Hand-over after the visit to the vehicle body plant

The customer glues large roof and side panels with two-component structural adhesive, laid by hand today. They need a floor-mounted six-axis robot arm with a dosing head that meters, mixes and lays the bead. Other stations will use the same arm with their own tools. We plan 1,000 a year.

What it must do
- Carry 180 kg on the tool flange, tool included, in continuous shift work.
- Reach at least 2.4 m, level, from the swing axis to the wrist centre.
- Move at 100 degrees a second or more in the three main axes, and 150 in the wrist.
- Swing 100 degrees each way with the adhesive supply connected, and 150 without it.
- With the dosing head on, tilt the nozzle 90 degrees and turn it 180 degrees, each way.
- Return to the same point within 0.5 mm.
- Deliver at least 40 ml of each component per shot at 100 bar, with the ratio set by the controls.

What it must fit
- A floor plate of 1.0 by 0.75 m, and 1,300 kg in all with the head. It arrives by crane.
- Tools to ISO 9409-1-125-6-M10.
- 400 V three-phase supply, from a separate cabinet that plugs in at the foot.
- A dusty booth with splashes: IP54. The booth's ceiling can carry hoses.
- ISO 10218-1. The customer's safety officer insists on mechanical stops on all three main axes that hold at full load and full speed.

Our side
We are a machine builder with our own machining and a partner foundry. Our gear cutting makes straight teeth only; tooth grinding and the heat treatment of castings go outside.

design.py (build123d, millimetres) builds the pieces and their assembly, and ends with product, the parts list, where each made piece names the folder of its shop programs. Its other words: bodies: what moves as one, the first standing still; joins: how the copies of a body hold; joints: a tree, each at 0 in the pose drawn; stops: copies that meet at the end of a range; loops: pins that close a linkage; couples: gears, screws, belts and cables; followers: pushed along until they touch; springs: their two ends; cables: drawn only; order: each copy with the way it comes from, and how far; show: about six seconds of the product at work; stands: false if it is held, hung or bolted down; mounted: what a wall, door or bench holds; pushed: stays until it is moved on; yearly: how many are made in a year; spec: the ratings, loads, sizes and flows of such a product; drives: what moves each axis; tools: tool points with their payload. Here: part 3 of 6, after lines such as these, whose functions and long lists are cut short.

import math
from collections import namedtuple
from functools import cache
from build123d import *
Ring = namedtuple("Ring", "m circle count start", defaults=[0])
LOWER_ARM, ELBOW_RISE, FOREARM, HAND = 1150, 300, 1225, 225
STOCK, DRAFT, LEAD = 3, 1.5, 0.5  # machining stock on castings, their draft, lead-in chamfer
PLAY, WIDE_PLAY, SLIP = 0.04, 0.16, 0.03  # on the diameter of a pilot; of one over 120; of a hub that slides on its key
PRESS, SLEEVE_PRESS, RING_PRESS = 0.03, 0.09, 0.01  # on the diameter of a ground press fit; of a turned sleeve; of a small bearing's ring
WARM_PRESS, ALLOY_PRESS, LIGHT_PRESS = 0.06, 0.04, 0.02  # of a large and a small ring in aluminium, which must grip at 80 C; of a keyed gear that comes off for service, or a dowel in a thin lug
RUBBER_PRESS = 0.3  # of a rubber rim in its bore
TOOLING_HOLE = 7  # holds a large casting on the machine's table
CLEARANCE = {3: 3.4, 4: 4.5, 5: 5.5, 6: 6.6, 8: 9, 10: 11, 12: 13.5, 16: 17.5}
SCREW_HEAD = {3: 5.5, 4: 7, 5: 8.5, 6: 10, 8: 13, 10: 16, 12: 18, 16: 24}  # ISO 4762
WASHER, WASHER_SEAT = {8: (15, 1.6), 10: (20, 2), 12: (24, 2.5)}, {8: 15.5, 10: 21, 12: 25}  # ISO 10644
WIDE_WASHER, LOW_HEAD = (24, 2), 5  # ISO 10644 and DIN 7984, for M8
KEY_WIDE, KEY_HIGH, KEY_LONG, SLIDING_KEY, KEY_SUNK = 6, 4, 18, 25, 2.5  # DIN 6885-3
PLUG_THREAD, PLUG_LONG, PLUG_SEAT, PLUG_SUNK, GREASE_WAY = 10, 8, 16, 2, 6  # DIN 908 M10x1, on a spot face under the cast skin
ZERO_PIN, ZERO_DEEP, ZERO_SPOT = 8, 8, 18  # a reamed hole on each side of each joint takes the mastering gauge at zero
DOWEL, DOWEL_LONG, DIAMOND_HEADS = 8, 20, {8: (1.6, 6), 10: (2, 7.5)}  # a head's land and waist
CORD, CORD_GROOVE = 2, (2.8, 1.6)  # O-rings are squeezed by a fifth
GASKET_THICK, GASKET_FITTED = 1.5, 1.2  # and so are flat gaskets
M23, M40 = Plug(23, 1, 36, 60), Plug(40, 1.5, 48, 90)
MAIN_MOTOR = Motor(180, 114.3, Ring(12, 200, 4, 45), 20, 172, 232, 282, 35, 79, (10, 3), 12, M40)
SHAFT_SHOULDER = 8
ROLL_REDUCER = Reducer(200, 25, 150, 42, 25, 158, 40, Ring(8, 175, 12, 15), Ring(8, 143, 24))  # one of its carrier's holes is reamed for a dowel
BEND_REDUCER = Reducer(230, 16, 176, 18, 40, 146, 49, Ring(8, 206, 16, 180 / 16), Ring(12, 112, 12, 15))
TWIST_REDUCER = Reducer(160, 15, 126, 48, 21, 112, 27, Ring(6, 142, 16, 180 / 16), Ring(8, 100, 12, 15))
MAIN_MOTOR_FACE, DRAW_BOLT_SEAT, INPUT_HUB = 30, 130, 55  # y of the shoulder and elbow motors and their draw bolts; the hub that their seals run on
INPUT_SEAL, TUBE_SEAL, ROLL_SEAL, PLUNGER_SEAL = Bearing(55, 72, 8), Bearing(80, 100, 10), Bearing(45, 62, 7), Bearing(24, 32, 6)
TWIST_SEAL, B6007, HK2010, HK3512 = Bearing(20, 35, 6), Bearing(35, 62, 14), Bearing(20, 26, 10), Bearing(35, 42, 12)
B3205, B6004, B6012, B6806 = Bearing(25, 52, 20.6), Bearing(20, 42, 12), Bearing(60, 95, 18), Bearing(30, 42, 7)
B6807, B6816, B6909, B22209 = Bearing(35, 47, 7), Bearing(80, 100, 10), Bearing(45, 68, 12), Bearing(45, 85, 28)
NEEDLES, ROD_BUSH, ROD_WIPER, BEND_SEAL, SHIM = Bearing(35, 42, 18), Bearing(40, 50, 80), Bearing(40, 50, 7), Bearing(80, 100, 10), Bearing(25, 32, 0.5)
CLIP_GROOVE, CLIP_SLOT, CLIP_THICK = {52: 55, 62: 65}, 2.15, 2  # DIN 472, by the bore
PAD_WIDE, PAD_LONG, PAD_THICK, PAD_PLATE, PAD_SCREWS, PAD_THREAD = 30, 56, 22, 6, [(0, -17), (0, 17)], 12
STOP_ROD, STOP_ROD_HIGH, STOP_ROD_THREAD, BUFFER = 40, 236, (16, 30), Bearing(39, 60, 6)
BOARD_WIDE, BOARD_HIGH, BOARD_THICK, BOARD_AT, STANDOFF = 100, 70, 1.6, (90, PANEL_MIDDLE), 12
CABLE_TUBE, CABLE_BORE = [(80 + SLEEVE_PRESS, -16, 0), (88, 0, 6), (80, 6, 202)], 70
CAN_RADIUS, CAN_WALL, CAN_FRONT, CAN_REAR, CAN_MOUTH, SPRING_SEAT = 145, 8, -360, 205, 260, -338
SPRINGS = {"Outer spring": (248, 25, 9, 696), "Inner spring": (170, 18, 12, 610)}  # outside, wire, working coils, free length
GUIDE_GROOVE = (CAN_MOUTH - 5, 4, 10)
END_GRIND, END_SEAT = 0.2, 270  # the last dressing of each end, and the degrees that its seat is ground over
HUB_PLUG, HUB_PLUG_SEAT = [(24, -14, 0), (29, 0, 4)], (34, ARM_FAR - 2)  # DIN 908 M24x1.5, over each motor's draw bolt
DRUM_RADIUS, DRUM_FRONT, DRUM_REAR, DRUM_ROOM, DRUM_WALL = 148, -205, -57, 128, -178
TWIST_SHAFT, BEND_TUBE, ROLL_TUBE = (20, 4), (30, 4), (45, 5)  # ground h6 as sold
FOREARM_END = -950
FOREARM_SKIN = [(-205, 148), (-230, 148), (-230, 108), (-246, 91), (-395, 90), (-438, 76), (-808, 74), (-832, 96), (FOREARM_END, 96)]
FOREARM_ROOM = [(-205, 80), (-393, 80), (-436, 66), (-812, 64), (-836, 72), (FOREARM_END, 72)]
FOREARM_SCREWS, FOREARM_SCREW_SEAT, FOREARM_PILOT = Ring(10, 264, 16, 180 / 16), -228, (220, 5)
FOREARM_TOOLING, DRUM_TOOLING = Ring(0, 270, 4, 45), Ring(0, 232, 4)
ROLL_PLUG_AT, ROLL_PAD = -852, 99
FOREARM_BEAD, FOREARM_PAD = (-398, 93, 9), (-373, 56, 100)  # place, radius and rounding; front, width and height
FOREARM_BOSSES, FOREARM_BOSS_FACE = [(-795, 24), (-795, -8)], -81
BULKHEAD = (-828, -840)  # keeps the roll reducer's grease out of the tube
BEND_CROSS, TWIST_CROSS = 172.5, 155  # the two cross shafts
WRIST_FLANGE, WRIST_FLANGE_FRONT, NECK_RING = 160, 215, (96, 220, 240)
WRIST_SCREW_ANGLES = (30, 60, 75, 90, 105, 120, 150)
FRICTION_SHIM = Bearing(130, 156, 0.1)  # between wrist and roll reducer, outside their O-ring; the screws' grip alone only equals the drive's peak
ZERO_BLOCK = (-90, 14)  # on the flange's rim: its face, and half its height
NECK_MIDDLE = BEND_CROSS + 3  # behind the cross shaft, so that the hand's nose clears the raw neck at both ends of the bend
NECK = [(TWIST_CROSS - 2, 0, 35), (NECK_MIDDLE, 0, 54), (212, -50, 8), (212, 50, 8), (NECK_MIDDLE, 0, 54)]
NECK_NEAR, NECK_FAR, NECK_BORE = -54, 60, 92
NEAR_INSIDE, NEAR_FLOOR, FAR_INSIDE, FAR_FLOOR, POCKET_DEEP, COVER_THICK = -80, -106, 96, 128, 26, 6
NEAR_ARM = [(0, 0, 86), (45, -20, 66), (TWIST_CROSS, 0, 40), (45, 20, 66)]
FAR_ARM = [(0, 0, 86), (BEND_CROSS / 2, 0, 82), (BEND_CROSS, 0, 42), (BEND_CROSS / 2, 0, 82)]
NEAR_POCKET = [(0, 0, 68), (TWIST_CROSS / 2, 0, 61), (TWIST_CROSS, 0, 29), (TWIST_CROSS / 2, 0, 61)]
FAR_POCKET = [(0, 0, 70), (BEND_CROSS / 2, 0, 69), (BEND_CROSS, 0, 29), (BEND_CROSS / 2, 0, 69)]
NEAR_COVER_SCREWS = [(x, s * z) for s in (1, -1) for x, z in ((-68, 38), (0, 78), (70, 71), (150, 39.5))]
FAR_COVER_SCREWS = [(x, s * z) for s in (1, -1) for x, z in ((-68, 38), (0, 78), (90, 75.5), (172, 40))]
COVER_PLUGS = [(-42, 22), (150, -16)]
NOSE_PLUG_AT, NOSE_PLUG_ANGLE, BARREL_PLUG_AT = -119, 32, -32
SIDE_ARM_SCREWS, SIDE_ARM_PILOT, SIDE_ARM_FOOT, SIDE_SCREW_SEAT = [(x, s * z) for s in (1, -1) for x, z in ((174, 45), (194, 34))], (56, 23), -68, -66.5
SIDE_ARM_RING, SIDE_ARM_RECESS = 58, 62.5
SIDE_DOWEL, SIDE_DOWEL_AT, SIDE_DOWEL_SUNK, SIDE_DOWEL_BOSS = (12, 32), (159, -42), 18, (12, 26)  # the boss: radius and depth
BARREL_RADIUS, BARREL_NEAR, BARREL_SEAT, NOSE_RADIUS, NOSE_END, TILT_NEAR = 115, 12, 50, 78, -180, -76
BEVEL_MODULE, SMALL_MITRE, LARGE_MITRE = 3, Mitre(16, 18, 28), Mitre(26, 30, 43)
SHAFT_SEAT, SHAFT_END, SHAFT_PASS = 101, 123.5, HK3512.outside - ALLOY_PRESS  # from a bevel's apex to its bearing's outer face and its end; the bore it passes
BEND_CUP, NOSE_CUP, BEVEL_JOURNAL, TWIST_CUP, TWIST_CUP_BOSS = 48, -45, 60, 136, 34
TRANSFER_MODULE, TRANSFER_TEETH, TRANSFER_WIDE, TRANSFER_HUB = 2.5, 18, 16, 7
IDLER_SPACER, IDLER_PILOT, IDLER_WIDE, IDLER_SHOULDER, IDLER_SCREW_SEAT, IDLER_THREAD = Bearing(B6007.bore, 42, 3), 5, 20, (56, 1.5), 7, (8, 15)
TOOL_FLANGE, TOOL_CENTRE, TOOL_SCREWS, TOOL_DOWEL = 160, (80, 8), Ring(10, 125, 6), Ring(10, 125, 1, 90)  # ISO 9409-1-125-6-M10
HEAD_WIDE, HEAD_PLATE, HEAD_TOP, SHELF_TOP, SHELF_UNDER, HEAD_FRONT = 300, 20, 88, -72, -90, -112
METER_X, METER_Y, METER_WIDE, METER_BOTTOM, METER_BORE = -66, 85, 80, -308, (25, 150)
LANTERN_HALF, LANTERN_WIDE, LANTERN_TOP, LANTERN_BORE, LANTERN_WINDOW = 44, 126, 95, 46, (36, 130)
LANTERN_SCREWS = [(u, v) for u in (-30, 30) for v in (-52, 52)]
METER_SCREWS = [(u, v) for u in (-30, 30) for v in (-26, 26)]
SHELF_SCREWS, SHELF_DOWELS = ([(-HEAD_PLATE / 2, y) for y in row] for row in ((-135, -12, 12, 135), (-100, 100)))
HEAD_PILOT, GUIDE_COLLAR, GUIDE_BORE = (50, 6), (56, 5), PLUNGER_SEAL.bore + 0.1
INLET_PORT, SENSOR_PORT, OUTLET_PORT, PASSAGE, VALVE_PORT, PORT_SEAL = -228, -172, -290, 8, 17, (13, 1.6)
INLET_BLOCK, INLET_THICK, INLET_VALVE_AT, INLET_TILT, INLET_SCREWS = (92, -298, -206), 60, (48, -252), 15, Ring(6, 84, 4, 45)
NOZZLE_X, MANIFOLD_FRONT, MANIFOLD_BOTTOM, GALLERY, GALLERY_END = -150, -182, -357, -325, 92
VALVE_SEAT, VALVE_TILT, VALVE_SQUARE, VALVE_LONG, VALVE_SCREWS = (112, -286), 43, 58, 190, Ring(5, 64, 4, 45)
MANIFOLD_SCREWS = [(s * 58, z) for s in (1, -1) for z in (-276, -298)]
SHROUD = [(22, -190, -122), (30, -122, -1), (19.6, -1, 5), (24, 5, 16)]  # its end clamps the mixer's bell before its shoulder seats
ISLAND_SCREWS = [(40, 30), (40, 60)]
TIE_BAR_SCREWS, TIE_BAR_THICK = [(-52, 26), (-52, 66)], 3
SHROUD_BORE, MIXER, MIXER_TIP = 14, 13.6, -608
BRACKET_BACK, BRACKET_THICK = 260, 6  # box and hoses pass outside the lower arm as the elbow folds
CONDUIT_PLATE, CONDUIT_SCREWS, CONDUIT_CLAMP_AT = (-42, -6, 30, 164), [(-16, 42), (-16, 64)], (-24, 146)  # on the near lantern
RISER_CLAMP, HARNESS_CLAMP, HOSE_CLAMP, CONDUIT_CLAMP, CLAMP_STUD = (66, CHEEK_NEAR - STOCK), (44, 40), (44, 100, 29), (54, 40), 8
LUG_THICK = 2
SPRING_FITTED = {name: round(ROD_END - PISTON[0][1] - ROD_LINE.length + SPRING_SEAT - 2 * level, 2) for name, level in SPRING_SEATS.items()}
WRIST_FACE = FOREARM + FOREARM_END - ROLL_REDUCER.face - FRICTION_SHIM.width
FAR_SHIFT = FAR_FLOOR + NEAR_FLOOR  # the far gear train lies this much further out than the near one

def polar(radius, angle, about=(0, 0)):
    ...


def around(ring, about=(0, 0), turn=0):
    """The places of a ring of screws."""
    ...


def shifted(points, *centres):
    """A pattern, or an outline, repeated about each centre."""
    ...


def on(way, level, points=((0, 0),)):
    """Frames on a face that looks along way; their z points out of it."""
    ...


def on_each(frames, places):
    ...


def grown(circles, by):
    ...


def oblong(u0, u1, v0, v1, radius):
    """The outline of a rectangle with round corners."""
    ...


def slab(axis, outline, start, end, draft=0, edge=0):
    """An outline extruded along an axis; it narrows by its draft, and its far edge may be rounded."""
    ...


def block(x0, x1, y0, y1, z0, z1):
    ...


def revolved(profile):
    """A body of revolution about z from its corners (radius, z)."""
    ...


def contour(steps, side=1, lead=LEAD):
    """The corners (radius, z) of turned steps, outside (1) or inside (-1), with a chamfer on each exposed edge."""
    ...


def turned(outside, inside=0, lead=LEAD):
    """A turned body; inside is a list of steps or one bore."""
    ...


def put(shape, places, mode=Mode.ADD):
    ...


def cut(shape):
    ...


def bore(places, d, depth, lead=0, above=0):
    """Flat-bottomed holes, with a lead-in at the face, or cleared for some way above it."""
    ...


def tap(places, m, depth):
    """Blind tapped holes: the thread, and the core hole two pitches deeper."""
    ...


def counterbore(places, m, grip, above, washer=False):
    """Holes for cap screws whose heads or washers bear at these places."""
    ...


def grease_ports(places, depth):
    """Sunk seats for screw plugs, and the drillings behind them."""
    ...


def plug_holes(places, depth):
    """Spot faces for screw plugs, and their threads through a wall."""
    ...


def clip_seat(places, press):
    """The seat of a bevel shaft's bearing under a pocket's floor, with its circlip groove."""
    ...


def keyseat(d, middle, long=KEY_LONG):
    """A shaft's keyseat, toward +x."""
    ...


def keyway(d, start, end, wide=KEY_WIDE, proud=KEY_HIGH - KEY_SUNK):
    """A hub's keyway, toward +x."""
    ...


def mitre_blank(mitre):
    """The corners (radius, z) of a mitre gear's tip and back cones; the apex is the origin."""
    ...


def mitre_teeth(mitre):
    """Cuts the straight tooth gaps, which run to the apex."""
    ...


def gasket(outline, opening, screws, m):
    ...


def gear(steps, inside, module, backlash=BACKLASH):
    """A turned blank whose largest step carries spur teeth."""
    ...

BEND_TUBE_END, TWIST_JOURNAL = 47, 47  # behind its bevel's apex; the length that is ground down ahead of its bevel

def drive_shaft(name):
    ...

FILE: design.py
def make_roll_tube():
    return drive_shaft("Roll")


def forearm_body(rows, past, blend):
    """A body of revolution along the forearm, drawn past both ends, with its shoulders blended."""
    rows = [(rows[0][0] + past, rows[0][1]), *rows[1:-1], (rows[-1][0] - past, rows[-1][1])]
    with BuildPart() as body:
        with BuildSketch() as half:
            Polygon((rows[0][0], 0), *rows, (rows[-1][0], 0), align=None)
            fillet([v for v in half.vertices() if rows[-1][0] + 1 < v.X < rows[0][0] - 1 and v.Y < DRUM_RADIUS - 1], blend)
        revolve(axis=Axis.X)
    return body.part


@cache
def forearm_skin():
    with BuildPart() as skin:
        add(forearm_body(FOREARM_SKIN, STOCK, 14))
        for side in (1, -1):
            add(slab("Y", oblong(ROLL_PLUG_AT - 16, ROLL_PLUG_AT + 16, -30, 30, 6), side * 80, side * ROLL_PAD, 5))
            front, wide, high = FOREARM_PAD
            add(slab("Y", oblong(front, DRUM_FRONT - 10, 70, high, 6), 0, side * wide / 2, DRAFT, 3))
        x, radius, rounding = FOREARM_BEAD
        with Locations(on("+X", x)):
            Torus(radius - rounding, rounding)
        for at in FOREARM_BOSSES:
            add(slab("Y", [(*at, 10)], -60, FOREARM_BOSS_FACE, 5))
    return skin.part


@cache
def forearm_room():
    with BuildPart() as room:
        add(forearm_body(FOREARM_ROOM, 10, 14))
        cut(slab("X", [(0, 0, DRUM_RADIUS)], *BULKHEAD) - slab("X", [(0, 0, 27)], *BULKHEAD))
    return room.part


def roll_plugs():
    return on("+Y", ROLL_PAD - PLUG_SUNK, [(ROLL_PLUG_AT, 0)]) + on("-Y", PLUG_SUNK - ROLL_PAD, [(ROLL_PLUG_AT, 0)])


FOREARM_ZERO = on("-Y", -FOREARM_SKIN[-1][1], [(FOREARM_END + 12, 0)])


def make_forearm():
    with BuildPart() as forearm:
        add(forearm_skin())
        cut(forearm_room())
        rear, front = on("+X", DRUM_FRONT), on("-X", FOREARM_END)
        bore(rear + front, 2 * DRUM_RADIUS + 10, 0, above=5)
        bore(rear, FOREARM_PILOT[0], FOREARM_PILOT[1] + 1, LEAD)
        bore(on("+X", DRUM_FRONT, around(FOREARM_SCREWS)), CLEARANCE[10], 25)
        put(turned([(2 * DRUM_RADIUS + 10, 0, 6)], FOREARM_SCREWS.circle - WASHER_SEAT[FOREARM_SCREWS.m], 0), on("-X", FOREARM_SCREW_SEAT), Mode.SUBTRACT)
        bore(on("+X", DRUM_FRONT, around(FOREARM_TOOLING)), TOOLING_HOLE, 25)
        bore(front, ROLL_REDUCER.body, ROLL_REDUCER.sunk + 2, LEAD)
        bore(on("-X", BULKHEAD[1]), ROLL_SEAL.outside, ROLL_SEAL.width, LEAD)
        tap(on("-X", FOREARM_END, around(ROLL_REDUCER.case_screws)), 8, 18)
        plug_holes(roll_plugs(), 28)
        tap(on("-Y", FOREARM_BOSS_FACE, FOREARM_BOSSES), 6, 10)
        bore(FOREARM_ZERO, ZERO_PIN, ZERO_DEEP)
    return forearm.part


# ======== Wrist

SIDE_ARM_SEAT = oblong(108, WRIST_FLANGE_FRONT - 8, -72, 72, 12)
WRIST_SCREWS = [polar(ROLL_REDUCER.carrier_screws.circle / 2, side * angle) for side in (1, -1) for angle in WRIST_SCREW_ANGLES]
WRIST_DOWELS, BEND_SCREW_SEAT = around(ROLL_REDUCER.carrier_screws)[3:4], FAR_FLOOR - 15  # the neck ring centres the wrist
NEAR_COVER_FACE, FAR_COVER_FACE = (floor + math.copysign(POCKET_DEEP + GASKET_FITTED + COVER_THICK, floor) for floor in (NEAR_FLOOR, FAR_FLOOR))


def drafted(x0, x1, y0, y1):
    """A block whose sides fall away from the wrist's parting."""
    return Part() + [slab("Z", [(x0, y0), (x1, y0), (x1, y1), (x0, y1)], 0, side * 90, 1) for side in (1, -1)]


def wrist_zeros():
    return on("-Y", ZERO_BLOCK[0], [((WRIST_FLANGE_FRONT + WRIST_FACE) / 2, 0)]) + on("+Z", FAR_ARM[0][2], [(0, FAR_INSIDE + 14)])


@cache
def wrist_skin():
    with BuildPart() as skin:
        front, rear = WRIST_FLANGE_FRONT - STOCK, WRIST_FACE + STOCK
        add(slab("X", [(0, 0, WRIST_FLANGE / 2)], front - 1, rear) & drafted(front, 300, -100, 100))
        add(slab("Y", NECK, NECK_NEAR - STOCK - 1, NECK_FAR + 1, edge=6) & drafted(0, 300, NECK_NEAR - STOCK, NECK_FAR))
        add(slab("Y", [(*SIDE_DOWEL_AT, SIDE_DOWEL_BOSS[0])], NECK_NEAR - STOCK - 1, 0) & drafted(0, 300, NECK_NEAR - STOCK, NECK_NEAR + SIDE_DOWEL_BOSS[1]))
        add(slab("Y", [(NECK_MIDDLE, 0, 53)], NECK_FAR - 10, FAR_INSIDE + 10, 13))
        add(slab("Y", FAR_ARM, FAR_FLOOR + POCKET_DEEP + STOCK, FAR_INSIDE - 3, edge=6) & drafted(-100, 300, FAR_INSIDE - 2, 200))
        for side in (1, -1):
            add(slab("Z", oblong(WRIST_FLANGE_FRONT, WRIST_FACE - 1, ZERO_BLOCK[0], -70, 3), 0, side * ZERO_BLOCK[1], DRAFT))
    return skin.part


@cache
def wrist_room():
    with BuildPart() as room:
        add(slab("X", [(0, 0, NECK_BORE / 2)], WRIST_FACE + 10, BEND_CROSS))
        add(slab("Y", [(BEND_CROSS, 0, 44)], -18, BEND_CUP))
        add(slab("Y", [(TWIST_CROSS, 0, 29)], -40, 30))
        cut(block(100, TWIST_CUP, -TWIST_CUP_BOSS / 2, TWIST_CUP_BOSS / 2, -50, 50))
        add(slab("Y", grown(FAR_POCKET, -STOCK), FAR_FLOOR + POCKET_DEEP + 10, FAR_FLOOR + STOCK, edge=4))
    return room.part


def gear_pocket(way, floor, pocket, cross, screws):
    """One side's gear pocket, with the seats of its two shafts and its idler, and the cover's threads."""
    face = floor + math.copysign(POCKET_DEEP, floor)
    bore(on(way, face, [(cross / 2, 0)]), 400, 0, above=5)
    cut(slab("Y", pocket, face, floor))
    clip_seat(on(way, floor, [(0, 0), (cross, 0)]), ALLOY_PRESS)
    bore(on(way, floor, [(0, 0), (cross, 0)]), SHAFT_PASS, 80)
    idler = on(way, floor, [(cross / 2, 0)])
    bore(idler, B6007.bore, IDLER_PILOT, LEAD)
    tap(on_each(idler, on("+Z", -IDLER_PILOT)), *IDLER_THREAD)
    tap(on(way, face, screws), 5, 12)

def make_wrist_body():
    with BuildPart() as body:
        add(wrist_skin())
        cut(wrist_room())
        bore(on("+X", WRIST_FACE), WRIST_FLANGE + 10, 0, above=5)
        bore(on("+X", WRIST_FACE), NECK_RING[0], WRIST_FACE - NECK_RING[1], LEAD)
        bore(on("+X", TWIST_CUP), HK2010.outside - PRESS, HK2010.width + 1)
        bore(on("+X", WRIST_FACE, WRIST_SCREWS), CLEARANCE[8], WRIST_FACE - WRIST_FLANGE_FRONT)
        bore(on("-X", WRIST_FLANGE_FRONT, WRIST_SCREWS), WASHER_SEAT[8], 0, above=100)
        bore(on("+X", WRIST_FACE, WRIST_DOWELS), DOWEL, 12)
        bore(wrist_zeros(), ZERO_PIN, ZERO_DEEP)
        gear_pocket("+Y", FAR_FLOOR, FAR_POCKET, BEND_CROSS, FAR_COVER_SCREWS)
        bore(on("-Y", FAR_INSIDE), BEND_REDUCER.carrier + 24, 0, above=STOCK)
        bore(on("-Y", FAR_INSIDE), BEND_REDUCER.carrier, BARREL_SEAT + BEND_REDUCER.face - FAR_INSIDE, LEAD)
        counterbore(on("+Y", BEND_SCREW_SEAT, around(BEND_REDUCER.carrier_screws)), BEND_REDUCER.carrier_screws.m, 20, FAR_FLOOR - BEND_SCREW_SEAT, washer=True)
        cut(slab("Y", SIDE_ARM_SEAT, NECK_NEAR, NECK_NEAR - 5))
        bore(on("-Y", NECK_NEAR, [(TWIST_CROSS, 0)]), SIDE_ARM_RECESS, CORD_GROOVE[1])
        bore(on("-Y", NECK_NEAR + CORD_GROOVE[1], [(TWIST_CROSS, 0)]), SIDE_ARM_PILOT[0], 15, LEAD)
        tap(on("-Y", NECK_NEAR, SIDE_ARM_SCREWS), 8, 13)
        bore(on("-Y", NECK_NEAR, [SIDE_DOWEL_AT]), SIDE_DOWEL[0], SIDE_DOWEL_SUNK + 1)
    return body.part


SIDE_FOOT = [(TWIST_CROSS, 0, 35), (*SIDE_DOWEL_AT, SIDE_DOWEL_BOSS[0]), (174, -45, 9), (194, -34, 9), (194, 34, 9), (174, 45, 9)]
SUPPORT_DEEP, SIDE_CUP, SIDE_SHAFTS = BEND_SEAL.width + B6816.width, NECK_NEAR + SIDE_ARM_PILOT[1], [(TWIST_CROSS, 0), (0, 0)]
SUPPORT_STUB = [(B6816.bore + 6, 0, TILT_NEAR - NEAR_INSIDE), (B6816.bore + RING_PRESS, TILT_NEAR - NEAR_INSIDE, TILT_NEAR - NEAR_INSIDE + SUPPORT_DEEP)]


@cache
def side_arm_casting():
    with BuildPart() as arm:
        face = NEAR_FLOOR - POCKET_DEEP - STOCK
        add(slab("Y", NEAR_ARM, face, NEAR_INSIDE, DRAFT, 5))
        add(slab("Y", [(TWIST_CROSS, 0, 36)], NEAR_INSIDE - 8, SIDE_ARM_FOOT + 1, 2))
        add(slab("Y", SIDE_FOOT, SIDE_ARM_FOOT, NECK_NEAR + STOCK, 2))
        for at in SIDE_SHAFTS:
            add(slab("Y", [(*at, SIDE_ARM_PILOT[0] / 2 + STOCK)], NECK_NEAR - 2, SIDE_CUP + STOCK, DRAFT))
        add(slab("Y", [(0, 0, SUPPORT_STUB[0][0] / 2 + 0.5)], NEAR_INSIDE - 1, NEAR_INSIDE + SUPPORT_STUB[1][2] + STOCK, DRAFT))
        cut(slab("Y", grown(NEAR_POCKET, -2), face, NEAR_FLOOR - STOCK, 3, 4))
    return arm.part


def make_side_arm():
    with BuildPart() as arm:
        add(side_arm_casting())
        gear_pocket("-Y", NEAR_FLOOR, NEAR_POCKET, TWIST_CROSS, NEAR_COVER_SCREWS)
        nose, stub_end = SIDE_ARM_PILOT[0] - PLAY, TILT_NEAR + SUPPORT_DEEP
        for x, d, level, end in ((TWIST_CROSS, nose, NECK_NEAR, SIDE_CUP), (0, SUPPORT_STUB[1][0], TILT_NEAR, SIDE_CUP), (0, nose, stub_end, SIDE_CUP)):
            put(turned([(130, level, 0)], lead=0) - turned([(d, level - 5, end)]), on("+Y", 0, [(x, 0)]), Mode.SUBTRACT)
        chamfer(arm.edges().filter_by(GeomType.CIRCLE).filter_by_position(Axis.Y, stub_end - 0.1, stub_end + 0.1).sort_by(SortBy.RADIUS)[-1], LEAD)
        bore(on("+Y", SIDE_CUP, SIDE_SHAFTS), SHAFT_PASS, HK3512.width, LEAD)
        counterbore(on("-Y", SIDE_SCREW_SEAT, SIDE_ARM_SCREWS), 8, NECK_NEAR - SIDE_SCREW_SEAT, 5, washer=True)
        bore(on("+Y", NECK_NEAR, [SIDE_DOWEL_AT]), SIDE_DOWEL[0] - LIGHT_PRESS, NECK_NEAR - SIDE_ARM_FOOT)
    return arm.part


def wrist_cover(outline, screws):
    with BuildPart() as cover:
        add(slab("Z", outline, 0, COVER_THICK))
        bore(on("+Z", COVER_THICK, screws), CLEARANCE[5], COVER_THICK)
        bore(on("+Z", COVER_THICK, COVER_PLUGS), PLUG_THREAD, COVER_THICK)
    return cover.part


def make_near_cover():
    return wrist_cover(NEAR_ARM, NEAR_COVER_SCREWS)


def make_near_gasket():
    return gasket(NEAR_ARM, NEAR_POCKET, NEAR_COVER_SCREWS, 5)


def make_far_gasket():
    return gasket(FAR_ARM, FAR_POCKET, FAR_COVER_SCREWS, 5)


def make_far_cover():
    return wrist_cover(FAR_ARM, FAR_COVER_SCREWS)


@cache
def tilt_skin():
    with BuildPart() as skin:
        put(revolved([(0, TILT_NEAR - STOCK), (NOSE_RADIUS - 4, TILT_NEAR - STOCK), (NOSE_RADIUS + 2, TILT_NEAR + 4), (NOSE_RADIUS + 2, -16), (BARREL_RADIUS - 6, BARREL_NEAR),
                      (BARREL_RADIUS, BARREL_NEAR + 8), (BARREL_RADIUS, BARREL_SEAT + STOCK), (0, BARREL_SEAT + STOCK)]), on("+Y", 0))
        nose = slab("X", [(0, 0, NOSE_RADIUS)], -40, NOSE_END - STOCK)
        add(nose - slab("Y", [(0, 0, BARREL_RADIUS - 1)], BARREL_SEAT + STOCK, 100))
    return skin.part


@cache
def tilt_room():
    with BuildPart() as room:
        put(revolved([(0, TILT_NEAR - 10), (46, TILT_NEAR - 10), (46, -51), (60, -51), (68, -43), (68, -8), (85, 12), (85, BARREL_SEAT + 10), (0, BARREL_SEAT + 10)]), on("+Y", 0))
        put(revolved([(0, 109), (30, 109), (42, 128), (59, 134), (59, 190), (0, 190)]), on("-X", 0))
        cut(slab("X", [(0, 0, SHAFT_PASS / 2 + 9)], -90, NOSE_CUP, 3))
    return room.part


def nose_ports():
    return [Rot(NOSE_PLUG_ANGLE + turn, 0, 0) * Pos(NOSE_PLUG_AT, 0, NOSE_RADIUS - PLUG_SUNK) for turn in (0, 180 - 2 * NOSE_PLUG_ANGLE)]


def barrel_ports():
    return [Rot(0, turn, 0) * Pos(0, BARREL_PLUG_AT, NOSE_RADIUS + 2 - PLUG_SUNK) for turn in (0, 180)]


def tilt_zeros():
    return on("+Z", BARREL_RADIUS, [(0, BARREL_SEAT - 15)]) + on("+Z", NOSE_RADIUS, [(NOSE_END + 24, 0)])


def make_tilt_housing():
    with BuildPart() as housing:
        add(tilt_skin())
        cut(tilt_room())
        bore(on("+Y", BARREL_SEAT), 2 * BARREL_RADIUS + 4, 0, above=40)
        bore(on("+Y", BARREL_SEAT), BEND_REDUCER.body, BEND_REDUCER.sunk + 2, LEAD)
        tap(on("+Y", BARREL_SEAT, around(BEND_REDUCER.case_screws)), 8, 16)
        bore(on("-Y", TILT_NEAR), 2 * NOSE_RADIUS + 20, 0, above=5)
        bore(on("-Y", TILT_NEAR), B6816.outside - RING_PRESS, SUPPORT_DEEP, LEAD)
        bore(on("-X", NOSE_END), 2 * NOSE_RADIUS + 10, 0, above=5)
        bore(on("-X", NOSE_END), TWIST_REDUCER.body, TWIST_REDUCER.sunk + 1, LEAD)
        tap(on("-X", NOSE_END, around(TWIST_REDUCER.case_screws)), 6, 12)
        bore(on("-X", NEAR_FLOOR), 60, 0, above=5)
        clip_seat(on("-X", NEAR_FLOOR), RING_PRESS)
        bore(on("-X", NEAR_FLOOR), SHAFT_PASS, NOSE_CUP - NEAR_FLOOR)
        grease_ports(nose_ports(), 45)
        grease_ports(barrel_ports(), 15)
        bore(tilt_zeros(), ZERO_PIN, ZERO_DEEP)
    return housing.part


NECK_RING_STEPS = [(NECK_RING[0] - PLAY, *NECK_RING[1:])]
NECK_RING_BORE = [(B6909.outside - RING_PRESS, NECK_RING[1], NECK_RING[1] + B6909.width), (ROLL_SEAL.outside, NECK_RING[1] + B6909.width, NECK_RING[2])]
NECK_RING_GROOVE = (NECK_RING[0] - 2 * CORD_GROOVE[1], NECK_RING[1] + 8, NECK_RING[1] + 10.65)


def make_neck_ring():
    with BuildPart() as ring:
        add(turned(NECK_RING_STEPS, NECK_RING_BORE))
        cut(sleeve(NECK_RING[0], *NECK_RING_GROOVE))
    return ring.part


# Bevel gears, with the apex at the origin: the teeth, the steps behind them, and the bore. A shim under each one's ball bearing sets the mesh.
# Their teeth are straight, for 8 m/s at most
SHAFT_NECK, DRAW_THREAD = SHAFT_SEAT - B3205.width - SHIM.width, (8, 16)  # a stud in the shaft's end draws its gear on, so that no bearing takes the press; a screw then holds it
BEVELS = {
    "Bevel shaft": (SMALL_MITRE, [(HK3512.bore - SLIP, SMALL_MITRE.back, BEVEL_JOURNAL), (32, BEVEL_JOURNAL, SHAFT_NECK), (B3205.bore + RING_PRESS, SHAFT_NECK, SHAFT_SEAT),
                                  (20 + LIGHT_PRESS, SHAFT_SEAT, SHAFT_END)], []),
    "Twist drive bevel": (SMALL_MITRE, [(38, SMALL_MITRE.back, 50), (B6807.bore + RING_PRESS, 50, 57.5)], [(TWIST_SHAFT[0] - PRESS, SMALL_MITRE.front, 57.5)]),
    "Bend drive bevel": (LARGE_MITRE, [(51, LARGE_MITRE.back, BEND_TUBE_END), (B6909.bore + RING_PRESS, BEND_TUBE_END, 70)],
                         [(B6807.outside - RING_PRESS, LARGE_MITRE.front, 40), (43, 40, 41), (TWIST_SEAL.outside, 41, BEND_TUBE_END), (BEND_TUBE[0] - PRESS, BEND_TUBE_END, 70)]),
    "Bend bevel": (LARGE_MITRE, [(HK3512.bore - SLIP, LARGE_MITRE.back, BEVEL_JOURNAL)], [(20, LARGE_MITRE.front, BEVEL_JOURNAL)]),
}
KEY_AT = (SHAFT_SEAT + SHAFT_END) / 2


def bevel_contour(mitre, steps):
    return mitre_blank(mitre) + [(steps[0][0] / 2, mitre.back)] + contour(steps)[2:]


def bevel(name):
    mitre, steps, inside = BEVELS[name]
    with BuildPart() as wheel:
        add(revolved(bevel_contour(mitre, steps) + (contour(inside, -1)[::-1] if inside else [(0, steps[-1][2]), (0, mitre.front)])))
        mitre_teeth(mitre)
        if inside:
            keyway(round(inside[-1][0]), *inside[-1][1:])
        else:
            keyseat(20, KEY_AT)
            tap(on("+Z", SHAFT_END), *DRAW_THREAD)
    return wheel.part


def make_bevel_shaft():
    return bevel("Bevel shaft")


def make_twist_drive_bevel():
    return bevel("Twist drive bevel")


def make_bend_drive_bevel():
    return bevel("Bend drive bevel")


def make_bend_bevel():
    return bevel("Bend bevel")


CROSS_SHAFT = [(20 + LIGHT_PRESS, LARGE_MITRE.front, BEVEL_JOURNAL), (32, BEVEL_JOURNAL, SHAFT_NECK + FAR_SHIFT),
               (B3205.bore + RING_PRESS, SHAFT_NECK + FAR_SHIFT, SHAFT_SEAT + FAR_SHIFT), (20 + LIGHT_PRESS, SHAFT_SEAT + FAR_SHIFT, SHAFT_END + FAR_SHIFT)]
CROSS_KEYS = (LARGE_MITRE.front + 12, KEY_AT + FAR_SHIFT)


def make_cross_shaft():
    with BuildPart() as shaft:
        add(turned(CROSS_SHAFT))
        for middle in CROSS_KEYS:
            keyseat(20, middle)
        tap(on("+Z", CROSS_SHAFT[-1][2]), *DRAW_THREAD)
    return shaft.part


TRANSFER_GEAR = [(32, 0, TRANSFER_HUB), (TRANSFER_MODULE * (TRANSFER_TEETH + 2), TRANSFER_HUB, TRANSFER_HUB + TRANSFER_WIDE)]
TRANSFER_BORE, TRANSFER_SCREW = [(20, 0, TRANSFER_HUB + TRANSFER_WIDE)], (DRAW_THREAD[0], 16)
PULLER_HOLES = on("+Z", TRANSFER_BORE[0][2], around(Ring(4, 29, 2, 80)))
IDLER_FACE, IDLER_CLIP = IDLER_SPACER.width - IDLER_SHOULDER[1], IDLER_SPACER.width + B6007.width
IDLER_BORE = [(IDLER_SHOULDER[0], IDLER_FACE, IDLER_SPACER.width), (B6007.outside - PRESS, IDLER_SPACER.width, IDLER_FACE + IDLER_WIDE)]
IDLER_GROOVE = (CLIP_GROOVE[B6007.outside], IDLER_CLIP, IDLER_CLIP + CLIP_SLOT)
IDLER_PIN = [(B6007.bore + RING_PRESS, 0.5 - IDLER_PILOT, IDLER_CLIP), (IDLER_SPACER.outside, IDLER_CLIP, IDLER_CLIP + 4)]


def make_transfer_gear():
    with BuildPart() as wheel:
        add(gear(TRANSFER_GEAR, TRANSFER_BORE, TRANSFER_MODULE))
        keyway(*TRANSFER_BORE[0])
        tap(PULLER_HOLES, 4, 10)
    return wheel.part


def idler_teeth(cross):
    return round(cross / TRANSFER_MODULE) - TRANSFER_TEETH


def idler_steps(cross):
    return [(TRANSFER_MODULE * (idler_teeth(cross) + 2), IDLER_BORE[0][1], IDLER_BORE[-1][2])]


def idler_gear(cross):
    with BuildPart() as wheel:
        add(gear(idler_steps(cross), IDLER_BORE, TRANSFER_MODULE))
        cut(turned([IDLER_GROOVE], lead=0))
    return wheel.part


def make_twist_idler():
    return idler_gear(TWIST_CROSS)


def make_bend_idler():
    return idler_gear(BEND_CROSS)


def make_idler_pin():
    with BuildPart() as pin:
        add(turned(IDLER_PIN))
        counterbore(on("+Z", IDLER_SCREW_SEAT), IDLER_THREAD[0], 15, 20)
    return pin.part


FLANGE_THICK = HAND + NOSE_END - TWIST_REDUCER.face
FLANGE_STEPS = [(TOOL_FLANGE, -FLANGE_THICK - 3, 0)]
FLANGE_BORE = [(TWIST_REDUCER.carrier, -FLANGE_THICK - 3, -FLANGE_THICK), (40, -FLANGE_THICK, -TOOL_CENTRE[1]), (TOOL_CENTRE[0], -TOOL_CENTRE[1], 0)]
FLANGE_ZERO = on("-Y", -TOOL_FLANGE / 2, [(0, -FLANGE_THICK / 2 - 3)])


def make_tool_flange():
    with BuildPart() as flange:
        add(turned(FLANGE_STEPS, FLANGE_BORE))
        counterbore(on("+Z", -9, around(TWIST_REDUCER.carrier_screws)), 8, 10, 9)
        bore(on("+Z", 0, around(TOOL_SCREWS)), TOOL_SCREWS.m, 25)
        bore(on("+Z", 0, around(TOOL_DOWEL, turn=180)), TOOL_DOWEL.m, 12)
        bore(FLANGE_ZERO, ZERO_PIN, ZERO_DEEP)
    return flange.part


# ======== Dosing head

METERS = [(METER_X, -METER_Y), (METER_X, METER_Y)]


def make_head_plate():
    with BuildPart() as plate:
        add(block(-HEAD_PLATE, 0, -HEAD_WIDE / 2, HEAD_WIDE / 2, SHELF_TOP, HEAD_TOP))
        put(turned([(TOOL_CENTRE[0] - PLAY, -2, 5)]), on("+X", 0))
        counterbore(on("-X", -9, around(TOOL_SCREWS)), 10, 9, 12)
        bore(on("+X", 0, around(TOOL_DOWEL)), TOOL_DOWEL.m, 12)
        tap(on("-Z", SHELF_TOP, SHELF_SCREWS), 8, 20)
        bore(on("-Z", SHELF_TOP, SHELF_DOWELS), DOWEL, 12)
    return plate.part


def make_shelf():
    with BuildPart() as shelf:
        thick = SHELF_TOP - SHELF_UNDER
        add(block(HEAD_FRONT - 6, 0, -HEAD_WIDE / 2, HEAD_WIDE / 2, SHELF_UNDER, SHELF_TOP))
        bore(on("+Z", SHELF_TOP, SHELF_SCREWS + shifted(LANTERN_SCREWS, *METERS)), CLEARANCE[8], thick)
        counterbore(on("+Z", SHELF_TOP - 9, shifted(METER_SCREWS, *METERS)), 8, thick, 9)
        bore(on("+Z", SHELF_TOP, SHELF_DOWELS), DOWEL, thick)
        bore(on("-Z", SHELF_UNDER, METERS), HEAD_PILOT[0], thick, LEAD)
    return shelf.part


PLUNGER_GUIDE = [(GUIDE_COLLAR[0] - PLAY, SHELF_UNDER - GUIDE_COLLAR[1], SHELF_UNDER), (HEAD_PILOT[0] - PLAY, SHELF_UNDER, SHELF_TOP + HEAD_PILOT[1] - 1)]


def make_plunger_guide():
    with BuildPart() as guide:
        add(turned(PLUNGER_GUIDE, GUIDE_BORE))
    return guide.part


LANTERN = [(u * LANTERN_HALF, v * LANTERN_WIDE / 2) for u, v in ((1, 1), (-1, 1), (-1, -1), (1, -1))]
WINDOW_MIDDLE = (LANTERN_TOP + SHELF_TOP) / 2
WINDOW = oblong(-LANTERN_WINDOW[0] / 2, LANTERN_WINDOW[0] / 2, WINDOW_MIDDLE - LANTERN_WINDOW[1] / 2, WINDOW_MIDDLE + LANTERN_WINDOW[1] / 2, 10)
SENSOR_SCREWS = [(0, WINDOW_MIDDLE + side * 74) for side in (1, -1)]


def make_lantern():
    with BuildPart() as lantern:
        add(slab("Z", LANTERN, SHELF_TOP, LANTERN_TOP))
        bore(on("+Z", LANTERN_TOP), LANTERN_BORE, LANTERN_TOP - SHELF_TOP)
        bore(on("+Z", LANTERN_TOP) + on("-Z", SHELF_TOP), *HEAD_PILOT, LEAD)
        cut(slab("X", WINDOW, -50, -12))
        tap(on("-Y", -LANTERN_WIDE / 2, CONDUIT_SCREWS), 6, 14)
        tap(on("+Z", LANTERN_TOP, LANTERN_SCREWS) + on("-Z", SHELF_TOP, LANTERN_SCREWS), 8, 20)
        tap(on("-X", -LANTERN_HALF, SENSOR_SCREWS + ISLAND_SCREWS + TIE_BAR_SCREWS), 4, 10)
    return lantern.part


def make_conduit_bracket():
    with BuildPart() as bracket:
        add(slab("Z", oblong(*CONDUIT_PLATE, 8), 0, BRACKET_THICK))
        bore(on("+Z", BRACKET_THICK, CONDUIT_SCREWS), CLEARANCE[6], BRACKET_THICK)
        bore(on("+Z", BRACKET_THICK, [CONDUIT_CLAMP_AT]), CLAMP_STUD, BRACKET_THICK)
    return bracket.part


METER_HALF = METER_X - HEAD_FRONT
INLET_BLOCK_SCREWS = [(0, z) for z in (-215, -244, -284)]


def meter_ports():
    return on("-X", -METER_HALF, [(0, OUTLET_PORT)]) + on("+X", METER_HALF, [(0, INLET_PORT)])


def make_meter_block():
    with BuildPart() as meter:
        add(block(-METER_HALF, METER_HALF, -METER_WIDE / 2, METER_WIDE / 2, METER_BOTTOM, SHELF_UNDER))
        bore(on("+Z", SHELF_UNDER), *GUIDE_COLLAR, LEAD)
        bore(on("+Z", PLUNGER_GUIDE[0][1]), PLUNGER_SEAL.outside, PLUNGER_SEAL.width, LEAD)
        bore(on("+Z", SHELF_UNDER), *METER_BORE)
        tap(on("+Z", SHELF_UNDER, METER_SCREWS), 8, 18)
        bore(on("-Z", METER_BOTTOM), 9, 75)
        bore(on("-Z", METER_BOTTOM), PLUG_THREAD, 10)
        bore(meter_ports(), PASSAGE, METER_HALF)
        bore(meter_ports(), *PORT_SEAL)
        bore(on("+X", METER_HALF, [(0, SENSOR_PORT)]), 9, METER_HALF)
        bore(on("+X", METER_HALF, [(0, SENSOR_PORT)]), PLUG_THREAD, 12)
        tap(on("+X", METER_HALF, INLET_BLOCK_SCREWS), 6, 14)
        tap(on("-X", -METER_HALF, [(side * (METER_Y - y), z) for y, z in MANIFOLD_SCREWS if y > 0 for side in (1, -1)]), 6, 14)
    return meter.part


INLET_VALVE_SCREWS = around(INLET_SCREWS, INLET_VALVE_AT, -INLET_TILT)


def cross_passage_ends():
    return [on(way, side * INLET_THICK / 2, [(INLET_VALVE_AT[0], INLET_PORT)])[0] for way, side in (("+Y", 1), ("-Y", -1))]


def make_inlet_block():
    with BuildPart() as inlet:
        rear, low, high = INLET_BLOCK
        add(block(-HEAD_PLATE, rear, -INLET_THICK / 2, INLET_THICK / 2, low, high))
        counterbore(on("+X", rear - 74, INLET_BLOCK_SCREWS), 6, 60, 74)
        bore(on("-X", -HEAD_PLATE, [(0, INLET_PORT)]), PASSAGE, HEAD_PLATE + INLET_VALVE_AT[0])
        # The cross passage is open to the valve on one side and plugged on the other, so that one block serves both meters.
        bore(cross_passage_ends()[:1], PASSAGE, INLET_THICK)
        bore(cross_passage_ends(), 9, 16)
        bore(cross_passage_ends(), PLUG_THREAD, 13)
        for way, side in (("+Y", 1), ("-Y", -1)):
            tap(on(way, side * INLET_THICK / 2, INLET_VALVE_SCREWS), 6, 14)
    return inlet.part


def valve_seats():
    """The outlet valves' seats, which lean outward in a V."""
    return [Pos(NOZZLE_X, side * VALVE_SEAT[0], VALVE_SEAT[1]) * Rot(-side * VALVE_TILT, 0, 0) for side in (-1, 1)]


def manifold_outline():
    high, low = (polar(side * 32, -VALVE_TILT, VALVE_SEAT) for side in (-1, 1))
    half = [(low[0] - 25, MANIFOLD_BOTTOM), (low[0], GALLERY - 12), low, high]
    return half + [(-y, z) for y, z in half[::-1]]


def valve_ports():
    return [seat * Pos(VALVE_PORT, side * VALVE_PORT, 0) for seat, side in zip(valve_seats(), (1, -1))]


def gallery_ends():
    return [on(way, side * GALLERY_END, [(NOZZLE_X, GALLERY)])[0] for way, side in (("-Y", -1), ("+Y", 1))]


def make_manifold():
    with BuildPart() as manifold:
        add(slab("X", manifold_outline(), MANIFOLD_FRONT, HEAD_FRONT))
        counterbore(on("-X", MANIFOLD_FRONT + 32, MANIFOLD_SCREWS), 6, 70, 32)
        # Each component goes from its meter to the valve's side port, and from the valve's middle port along a gallery to the mixer.
        bore(on("+X", HEAD_FRONT, [(y, OUTLET_PORT) for x, y in METERS]), PASSAGE, 24)
        bore(valve_ports(), 5, 22)
        bore(valve_seats(), 6, 54)
        tap(on_each(valve_seats(), on("+Z", 0, around(VALVE_SCREWS))), 5, 13)
        bore(gallery_ends(), 18, 0, above=50)
        bore(gallery_ends(), 9, GALLERY_END - 4)
        bore(gallery_ends(), PLUG_THREAD, 10)
        bore(on("-Z", MANIFOLD_BOTTOM, [(NOZZLE_X, 0)]), 24, 19)
        bore(on("-Z", MANIFOLD_BOTTOM, [(NOZZLE_X, 0)]), 22.5, 22)
        bore(on("-Z", MANIFOLD_BOTTOM, [(NOZZLE_X, -5.5), (NOZZLE_X, 5.5)]), 4, GALLERY - MANIFOLD_BOTTOM)
    return manifold.part


def make_mixer_shroud():
    with BuildPart() as shroud:
        add(turned(SHROUD))
        bore(on("+Z", SHROUD[-1][2]), SHROUD_BORE, 250)
    return shroud.part


# ======== Bought parts

def hexagon(across):
    return [polar(across / math.sqrt(3), 60 * k) for k in range(6)]


def octagon(square, corner):
    half = square / 2
    return [(half, corner - half), (half, half - corner), (half - corner, half), (corner - half, half), (-half, half - corner), (-half, corner - half), (corner - half, -half), (half - corner, -half)]


def sleeve(outside, inside, start, end, lead=0):
    with BuildPart() as ring:
        add(turned([(outside, start, end)], inside, lead))
    return ring.part


@cache
def make_screw(m, length, head=0):
    with BuildPart() as screw:
        head = head or m
        add(turned([(m, -length, 0), (SCREW_HEAD[m], 0, head)], lead=0))
        chamfer(screw.edges().group_by(Axis.Z)[0] + screw.edges().group_by(Axis.Z)[-1], min(0.6, m / 10))
        cut(slab("Z", hexagon({3: 2.5, 4: 3, 5: 4, 6: 5}.get(m, m - 2)), 0.45 * head, head))
    return screw.part


def make_washer_screw(m, length, washer=None, head=0):
    """A cap screw with a captive washer, which bears at the origin."""
    with BuildPart() as screw:
        d, thick = washer or WASHER[m]
        put(make_screw(m, length, head), [Pos(0, 0, thick)])
        add(sleeve(d, 0, 0, thick))
    return screw.part


def make_end_screw(m, length):
    return make_washer_screw(m, length, WIDE_WASHER, LOW_HEAD)


def make_spacer(length):
    with BuildPart() as spacer:
        add(slab("Z", hexagon(19), 0, length))
        add(sleeve(8, 0, -14, 1, LEAD))
        bore(on("+Z", length), 8, 18)
    return spacer.part


def make_grease_nipple():
    with BuildPart() as nipple:
        add(turned([(6, -5.5, 1), (4.5, 1, 6), (6.5, 6, 10)]))
        add(slab("Z", hexagon(7), 0, 3))
    return nipple.part


def socket_plug(steps, key):
    with BuildPart() as plug:
        add(turned(steps, lead=0))
        cut(slab("Z", hexagon(key), -0.4 * key, steps[-1][2]))
    return plug.part


def make_plug():
    return socket_plug([(PLUG_THREAD, -PLUG_LONG, 0), (14, 0, 3)], 5)


def make_hub_plug():
    return socket_plug(HUB_PLUG, 12)


def make_key(long):
    with BuildPart() as key:
        run = (long - KEY_WIDE) / 2
        add(slab("X", [(0, -run, KEY_WIDE / 2), (0, run, KEY_WIDE / 2)], -KEY_SUNK, KEY_HIGH - KEY_SUNK))
    return key.part


def make_dowel(d, length=DOWEL_LONG):
    return sleeve(d, 0, 0, length, d / 10)


def make_diamond_pin(d=DOWEL):
    """A round press-fit shank under z = 0, and a head that is relieved along x to two lands."""
    land, waist = DIAMOND_HEADS[d]
    with BuildPart() as pin:
        add(turned([(d + PRESS, -DOWEL_LONG / 2, 0), (d - PLAY, 0, DOWEL_LONG / 2)], lead=d / 10))
        across, past = math.sqrt((d - PLAY) ** 2 - land ** 2), land - waist / 2
        put(slab("Z", [(waist / 2, 0), (past, -across), (d, 0), (past, across)], 0, DOWEL_LONG), [Rot(0, 0, 0), Rot(0, 0, 180)], Mode.SUBTRACT)
    return pin.part


def make_plain_ring(ring, lead=LEAD):
    return sleeve(ring.outside, ring.bore, 0, ring.width, lead)


def make_friction_shim():
    with BuildPart() as shim:
        add(make_plain_ring(FRICTION_SHIM, 0))
        bore(on("+Z", FRICTION_SHIM.width, WRIST_SCREWS + WRIST_DOWELS), CLEARANCE[8], FRICTION_SHIM.width)
    return shim.part


def make_sealing_plug():
    return sleeve(TOOLING_HOLE, 0, -7.5, 0, LEAD)


def make_standoff():
    return sleeve(4.2, 3, 0, STANDOFF)


def make_circlip(d):
    with BuildPart() as clip:
        add(sleeve(CLIP_GROOVE[d], d - 6, 0, CLIP_THICK))
        cut(block(0, d, -6, 6, 0, CLIP_THICK))
    return clip.part


def make_shaft_cap():
    with BuildPart() as cap:
        d = TWIST_SHAFT[0] - 2 * TWIST_SHAFT[1]
        add(sleeve(d + RUBBER_PRESS, 0, -5, 0, LEAD))
        bore(on("+Z", 0), d - 4, 3)
    return cap.part


def make_o_ring(inside, cord):
    with BuildPart() as ring:
        Torus((inside + cord) / 2, cord / 2)
    return ring.part


def make_lip_seal(seal, squeeze=0.1, press=0):
    with BuildPart() as ring:
        r, outer, w = seal.bore / 2, (seal.outside + press) / 2, seal.width
        add(revolved([(r + 0.5, 0), (outer, 0), (outer, w), (outer - 1.5, w), (outer - 1.5, 2), (r + 1.8, 2), (r + 1.5, w - 1), (r - squeeze, w - 1), (r - squeeze, w - 2)]))
    return ring.part


def make_plunger_seal():
    """A U-cup, with its lips as they stand before plunger and seat squeeze them by 15 per cent."""
    with BuildPart() as cup:
        r, outer, w = PLUNGER_SEAL.bore / 2, PLUNGER_SEAL.outside / 2, PLUNGER_SEAL.width
        add(revolved([(r, 0), (outer, 0), (outer + 0.2, w - 1), (outer - 0.8, w), ((r + outer) / 2, w - 1), (r + 0.8, w), (r - 0.5, w - 1), (r - 0.5, w - 2.5)]))
    return cup.part


def race(bearing, gap=0):
    """The inner ring's outside, with the row of balls as a ridge; with a gap, the outer ring's inside."""
    land, ridge = (bearing.bore + share * (bearing.outside - bearing.bore) + 2 * gap for share in (0.3, 0.6))
    start, end = 0.3 * bearing.width - gap, 0.7 * bearing.width + gap
    return [(land, 0, start), (ridge, start, end), (land, end, bearing.width)]


def make_inner_ring(bearing):
    return turned(race(bearing), bearing.bore, 0)


def make_outer_ring(bearing):
    return turned([(bearing.outside, 0, bearing.width)], race(bearing, 0.05), 0)


def make_buffer():
    return sleeve(BUFFER.outside, BUFFER.bore, 0, BUFFER.width, 1)


def make_stop_pad():
    # The urethane and the steel plate that it is cast on are drawn as one
    with BuildPart() as pad:
        add(slab("Z", oblong(-PAD_WIDE / 2, PAD_WIDE / 2, -PAD_LONG / 2, PAD_LONG / 2, 4), 0, PAD_THICK, edge=2))
        counterbore(on("+Z", PAD_PLATE, PAD_SCREWS), 6, PAD_PLATE, PAD_THICK)
    return pad.part


def make_clamp(d, high, apart=0):
    # A rubber-lined clamp on a threaded post; its two halves are drawn as one
    with BuildPart() as clamp:
        add(turned([(CLAMP_STUD, -10, 0), (20 if apart else 13, 0, high + d / 2 + 8)]))
        for x in sorted({-apart, apart}):
            add(slab("Y", [(x, high, d / 2 + 5)], -10, 10))
            cut(slab("Y", [(x, high, d / 2)], -11, 11))
    return clamp.part


def make_tube_grommet():
    with BuildPart() as grommet:
        add(turned([(CABLE_BORE, -12, 0), (CABLE_BORE + 9, 0, 6)], CABLE_BORE - 3, 0))
        fillet(grommet.edges().group_by(Axis.Z)[-1].sort_by(SortBy.RADIUS)[0], 5)
    return grommet.part


def make_earth_lug():
    with BuildPart() as lug:
        add(slab("Z", [(0, 0, 8), (12, 0, 3)], 0, LUG_THICK))
        add(slab("X", [(0, 3.5, 3.2)], 11, 22))
        bore(on("+Z", LUG_THICK), 8.4, LUG_THICK)
    return lug.part

def make_guide_ring():
    with BuildPart() as ring:
        d, start, end = GUIDE_GROOVE
        add(sleeve(CAN_MOUTH - 0.1, d, start, end - 0.4))
        cut(block(0, CAN_MOUTH, -4, 4, start, end))
    return ring.part


def coil(name):
    outside, wire, coils, free = SPRINGS[name]
    return sleeve(outside, outside - 2 * wire, END_GRIND, END_GRIND + SPRING_FITTED[name])


def make_outer_spring():
    return coil("Outer spring")


def make_inner_spring():
    return coil("Inner spring")


def o_ring_groove(inside, side, level=0):
    """The groove of a face seal, on that side of a level."""
    wide, deep = CORD_GROOVE
    cut(sleeve(inside + CORD + wide, inside + CORD - wide, *sorted((level, level + side * deep))))


def motor_sockets(motor):
    """The power socket on the stator and the feedback socket on the encoder."""
    return on("+X", motor.square / 2 - 3, [(0, motor.plug.thread // 2 + 11 - motor.stator)]) + on("+X", motor.square * 0.3, [(0, 20 - motor.encoder)])


def socket_boss(places, size=M23):
    put(turned([(size.thread + 4, -8, 3), (size.thread, 3, 12)], lead=0), places)


def rotor_steps(motor, gap=0):
    """Encoder stub, brake hub, rear journal, magnet drum and front journal; with a gap, the room that they turn in."""
    journal, drum = motor.shaft + 5, motor.square * 0.55
    steps = [(12, 14 - motor.encoder - gap, -motor.brake), (journal - 4, -motor.brake, -motor.stator), (journal, -motor.stator, 14 - motor.stator - gap),
             (drum + gap, 14 - motor.stator - gap, gap - motor.flange - 4), (journal, gap - motor.flange - 4, SHAFT_SHOULDER)]
    return [(d + gap / 10, start, end) for d, start, end in steps]


def make_stator(motor):
    with BuildPart() as stator:
        add(slab("Z", octagon(motor.square, motor.square / 14), 0, -motor.flange))
        add(slab("Z", octagon(motor.square - 6, motor.square * 0.29), -motor.flange, -motor.stator))
        add(turned([(motor.pilot - PLAY, -1, 4)]))
        socket_boss(motor_sockets(motor)[:1], motor.plug)
        cut(turned(rotor_steps(motor, 1), lead=0))
        bore(on("+Z", 0, around(motor.screws)), CLEARANCE[motor.screws.m], motor.flange)
        o_ring_groove(round(motor.pilot) + 4, -1)
    return stator.part


def make_brake(motor):
    with BuildPart() as brake:
        add(slab("Z", octagon(motor.square - 14, motor.square * 0.27), -motor.stator, -motor.brake, 4))
        cut(turned(rotor_steps(motor, 1), lead=0))
    return brake.part


def make_encoder(motor):
    with BuildPart() as encoder:
        add(slab("Z", [(0, 0, motor.square * 0.31)], -motor.brake, -motor.encoder, 2, 5))
        socket_boss(motor_sockets(motor)[1:])
        cut(turned(rotor_steps(motor, 1), lead=0))
    return encoder.part


def make_rotor(motor):
    with BuildPart() as rotor:
        add(turned(rotor_steps(motor) + [(motor.shaft - 0.02, SHAFT_SHOULDER, motor.reach)]))
        wide, proud = motor.key
        add(slab("X", [(0, SHAFT_SHOULDER + 10, wide / 2), (0, motor.reach - 8, wide / 2)], 8, motor.shaft / 2 + proud))
        bore(on("+Z", motor.reach), motor.end_screw, 26)
    return rotor.part


def make_angle_plug(size):
    """A right-angle plug; its lead leaves along +x."""
    with BuildPart() as plug:
        d, pitch, high, reach = size
        add(turned([(d + 4, 3, 20), (d, 20, high + 8)], lead=1))
        put(turned([(d + 3, -d / 2 - 2.5, reach - 26), (d - 1, reach - 26, reach - 10), (d - 5, reach - 10, reach)], lead=1), on("+X", 0, [(0, high)]))
        bore(on("-Z", 3), d, 11)
    return plug.part


def pilot_size(d):
    return d - (WIDE_PLAY if d > 120 else PLAY)


def carrier_steps(reducer, gap=0):
    """The carrier, with the ridge of its main bearings; with a gap, the room that it turns in."""
    core = pilot_size(min(reducer.carrier, reducer.body - 14))
    return [(core + gap, 3 - reducer.sunk - gap, 2 - gap), (core + 6 + gap, 2 - gap, 10 + gap), (core + gap, 10 + gap, reducer.case_end + 1)]


def input_room(reducer):
    for d, start, end in INPUTS[reducer][0]:
        cut(sleeve(d + 0.1, 0, start - 0.1, end + 0.1))


def make_reducer_case(reducer):
    with BuildPart() as case:
        add(turned([(pilot_size(reducer.body), -reducer.sunk, reducer.case_end)]))
        add(turned([(reducer.flange, 0, reducer.thick)]))
        cut(turned(carrier_steps(reducer, 0.1), lead=0))
        input_room(reducer)
        bore(on("+Z", reducer.thick, around(reducer.case_screws)), CLEARANCE[reducer.case_screws.m], reducer.thick)
        o_ring_groove(reducer.body + 2, 1)
    return case.part


def draw_bore(level):
    """An input gear's bore for the motor's shaft, and for the bolt that draws the gear against its shoulder."""
    shaft_end, head = MAIN_MOTOR_FACE + MAIN_MOTOR.reach + 3 - level, DRAW_BOLT_SEAT - level
    return [(MAIN_MOTOR.shaft, MAIN_INPUT - level, shaft_end), (CLEARANCE[12], shaft_end, head), (20, head, head + 70)]


# The reducers' input gears: their outside, their bore, and the key that drives them.
MAIN_INPUT, BEND_INPUT = MAIN_MOTOR_FACE + SHAFT_SHOULDER, LARGE_MITRE.front - BARREL_SEAT
SMALL_KEY = (KEY_WIDE, KEY_HIGH - KEY_SUNK)
